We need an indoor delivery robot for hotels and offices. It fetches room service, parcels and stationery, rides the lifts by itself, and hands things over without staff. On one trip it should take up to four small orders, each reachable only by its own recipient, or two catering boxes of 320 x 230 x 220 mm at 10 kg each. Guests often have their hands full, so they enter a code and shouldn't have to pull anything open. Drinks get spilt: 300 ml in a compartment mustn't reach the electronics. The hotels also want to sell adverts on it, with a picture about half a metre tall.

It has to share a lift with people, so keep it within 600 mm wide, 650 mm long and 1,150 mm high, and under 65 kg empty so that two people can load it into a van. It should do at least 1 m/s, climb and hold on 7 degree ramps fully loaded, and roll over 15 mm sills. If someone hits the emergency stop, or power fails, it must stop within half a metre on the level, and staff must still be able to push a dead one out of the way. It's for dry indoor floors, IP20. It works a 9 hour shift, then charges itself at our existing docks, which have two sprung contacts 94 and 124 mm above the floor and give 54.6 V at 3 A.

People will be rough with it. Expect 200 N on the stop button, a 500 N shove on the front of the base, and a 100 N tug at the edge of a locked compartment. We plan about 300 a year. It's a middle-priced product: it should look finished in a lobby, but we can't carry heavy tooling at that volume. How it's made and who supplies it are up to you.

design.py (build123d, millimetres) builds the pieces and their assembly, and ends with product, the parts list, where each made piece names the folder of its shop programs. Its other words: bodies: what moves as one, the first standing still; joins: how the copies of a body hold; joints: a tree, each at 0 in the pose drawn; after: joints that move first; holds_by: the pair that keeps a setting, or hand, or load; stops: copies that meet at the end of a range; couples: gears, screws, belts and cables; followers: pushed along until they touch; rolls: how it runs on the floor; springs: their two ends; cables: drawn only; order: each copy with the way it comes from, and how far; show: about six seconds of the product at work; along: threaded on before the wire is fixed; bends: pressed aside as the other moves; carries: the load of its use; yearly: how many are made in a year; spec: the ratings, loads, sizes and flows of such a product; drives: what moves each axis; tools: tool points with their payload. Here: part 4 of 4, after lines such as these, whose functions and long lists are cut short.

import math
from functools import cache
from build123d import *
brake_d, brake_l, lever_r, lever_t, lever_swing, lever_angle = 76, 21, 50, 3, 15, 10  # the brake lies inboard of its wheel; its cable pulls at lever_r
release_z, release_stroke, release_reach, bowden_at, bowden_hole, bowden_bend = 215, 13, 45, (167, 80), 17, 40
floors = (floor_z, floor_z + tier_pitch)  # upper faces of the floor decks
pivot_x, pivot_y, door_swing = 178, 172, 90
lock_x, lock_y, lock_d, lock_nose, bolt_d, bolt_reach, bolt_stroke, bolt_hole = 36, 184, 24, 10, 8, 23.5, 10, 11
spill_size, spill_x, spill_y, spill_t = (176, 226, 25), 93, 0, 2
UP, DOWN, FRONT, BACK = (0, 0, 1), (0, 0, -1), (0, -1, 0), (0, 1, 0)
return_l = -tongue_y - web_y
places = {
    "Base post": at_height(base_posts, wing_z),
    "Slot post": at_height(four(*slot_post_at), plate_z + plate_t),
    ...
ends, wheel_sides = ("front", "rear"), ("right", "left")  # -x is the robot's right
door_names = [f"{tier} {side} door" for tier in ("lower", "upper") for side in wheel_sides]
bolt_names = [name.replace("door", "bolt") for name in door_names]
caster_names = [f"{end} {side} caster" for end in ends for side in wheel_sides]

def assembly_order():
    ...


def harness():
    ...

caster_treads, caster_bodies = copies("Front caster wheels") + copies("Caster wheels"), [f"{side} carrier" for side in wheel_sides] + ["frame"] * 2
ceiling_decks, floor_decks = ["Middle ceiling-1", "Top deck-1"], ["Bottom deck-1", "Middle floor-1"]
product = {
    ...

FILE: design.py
    "couples": [{"follows": f"{side} brake lever", "drive": "brake release", "ratio": lever_swing / release_stroke, "cable": True} for side in wheel_sides],
    "followers": [{"joint": f"{end} plunger", "between": [f"Switch plunger-{k + 1}", f"Bumper-{k + 1}"], "toward": -1} for k, end in enumerate(ends)],
    "bends": [[f"Door seal-{k + 1}", f"Door leaf-{2 * k + 2}"] for k in (0, 1)],
    "springs": [
        *[{"copy": f"Bumper spring-{k + 1}", "from": ["frame", list(at.position)], "to": [f"{ends[k // 2]} bumper", list((at * Pos(0, 0, return_l)).position)]}
          for k, at in enumerate(places["Bumper spring"])],
    ],
    "rolls": {"along": FRONT, "wheels": [*[[f"{side} wheel", f"Tyre-{k + 1}"] for k, side in enumerate(wheel_sides)],
                                         *[[f"{name} wheel", copy] for name, copy in zip(caster_names, caster_treads)]]},
    "drives": [
        *[{"joint": f"{side} wheel", "by": [f"Hub motor stator-{k + 1}", f"Hub motor rotor-{k + 1}"], "rated": 8.5, "peak": 25.5, "speed": 984, "brake": True} for k, side in enumerate(wheel_sides)],
        *[{"joint": name, "by": [f"Door motor-{k + 1}", f"Door motor shaft-{k + 1}"], "rated": 1.5, "peak": 1.8, "speed": 48, "brake": False} for k, name in enumerate(door_names)],
        *[{"joint": name, "by": [f"Door lock-{k + 1}", f"Lock bolt-{k + 1}"], "rated": 3, "peak": 6, "speed": 100, "brake": False} for k, name in enumerate(bolt_names)],
    ],
    "tools": [{"on": name, "at": [0, spill_y, z], "payload_kg": 10} for name, z in zip(floor_decks, floors)],
    "carries": [{"on": [name], "newtons": 100} for name in floor_decks],
    # Rails. 48 V, 16 Ah (9 h at a mean of 80 W): battery, through a 30 A fuse and two 40 A DC contactors in series, to both hub motors (5.5 A each, 16 A peak for a second).
    #   The drives are precharged through 22 ohm and a relay of their own, which the second contactor then bridges; the voltage behind each is read at every start, to find a welded one.
    #   48 V system, 5 A fuse, through the main switch: both converters, the light strip and the power board's 5 V regulator.
    #   Charging, 54.6 V 3 A: bars or socket, each sensed and through its own diode, and a 5 A fuse. While either is live, the contactors stay open. The pack reports by CAN.
    #   24 V 4 A: stop circuit (contactor and relay coils 0.3 A, brakes 0.9 A), door rail, two fans, and the control board's 5 V regulator.
    #   Door rail, 24 V through the door relay: four DRV8871 bridges (limited to 0.3 A each, which is 1.8 N m) and four lock solenoids (0.25 A each).
    #   12 V 8 A, by the trunk: computer (which feeds scanner, cameras, microphones and touch screen) and display.
    #   5 V on the power board: its controller, four ultrasonic and four cliff sensors, both bumper switches and both contact edges, each on a plug of its own.
    # Hub motors: drive, encoder and brake inside; one lead each, through the hollow shaft, with supply, CAN, the brake's pair and the braking resistor's pair.
    # Doors: one lead each to plugs door 1 to 4, with motor, encoder, both Hall switches and the lock.
    # Stop button: contact A feeds the first contactor and both brakes; contact B feeds the second contactor, the precharge relay, the door relay and a switch in the brakes' return.
    #   So either contact alone, the main switch, a fuse or a flat battery cuts the drives and sets the brakes; shut doors stay bolted. The computer stays on after a stop, and nothing restarts until it is told to.
    #   The release button feeds the brakes and switches their return without the controller, to push a stopped robot by hand.
    # Without power: the release knob lifts both brakes by cable, and its break contact (plug "release") holds the first contactor open while it is out.
    #   The bands come off from outside, with the key of their security screws; a finger then lifts each lock's bolt, and the door is pulled open against its clutch.
    "cables": harness(),
    # The leads are laid and plugged as their units go in; the order names only the pieces
    "order": assembly_order(),
    "show": [
        {"move": {"roll": 600}, "seconds": 1.5}, {"light": True, "seconds": 0.3},
        {"move": {name: bolt_stroke for name in bolt_names}, "seconds": 0.2},
        {"move": {name: door_swing for name in door_names[2:]}, "seconds": 1}, {"move": {name: door_swing for name in door_names[:2]}, "seconds": 1},
        {"move": {name: 0 for name in door_names}, "seconds": 1.2}, {"move": {name: 0 for name in bolt_names}, "seconds": 0.2},
        {"move": {"roll": 550, **{f"{name} swivel": 180 for name in caster_names}}, "seconds": 0.5}, {"move": {"roll": 0}, "seconds": 1.3},
    ],
    "spec": {"grams": 55000, "size": [510, 552, 1038], "volts": 48, "ip": 20, "run_hours": 9,
             "loads": [{"on": "Stop button-1", "newtons": 200, "way": DOWN}, {"on": "Bumper-1", "newtons": 500, "way": BACK},
                       *[{"joint": name, "newtons": 100} for name in door_names[2:]]]},
}
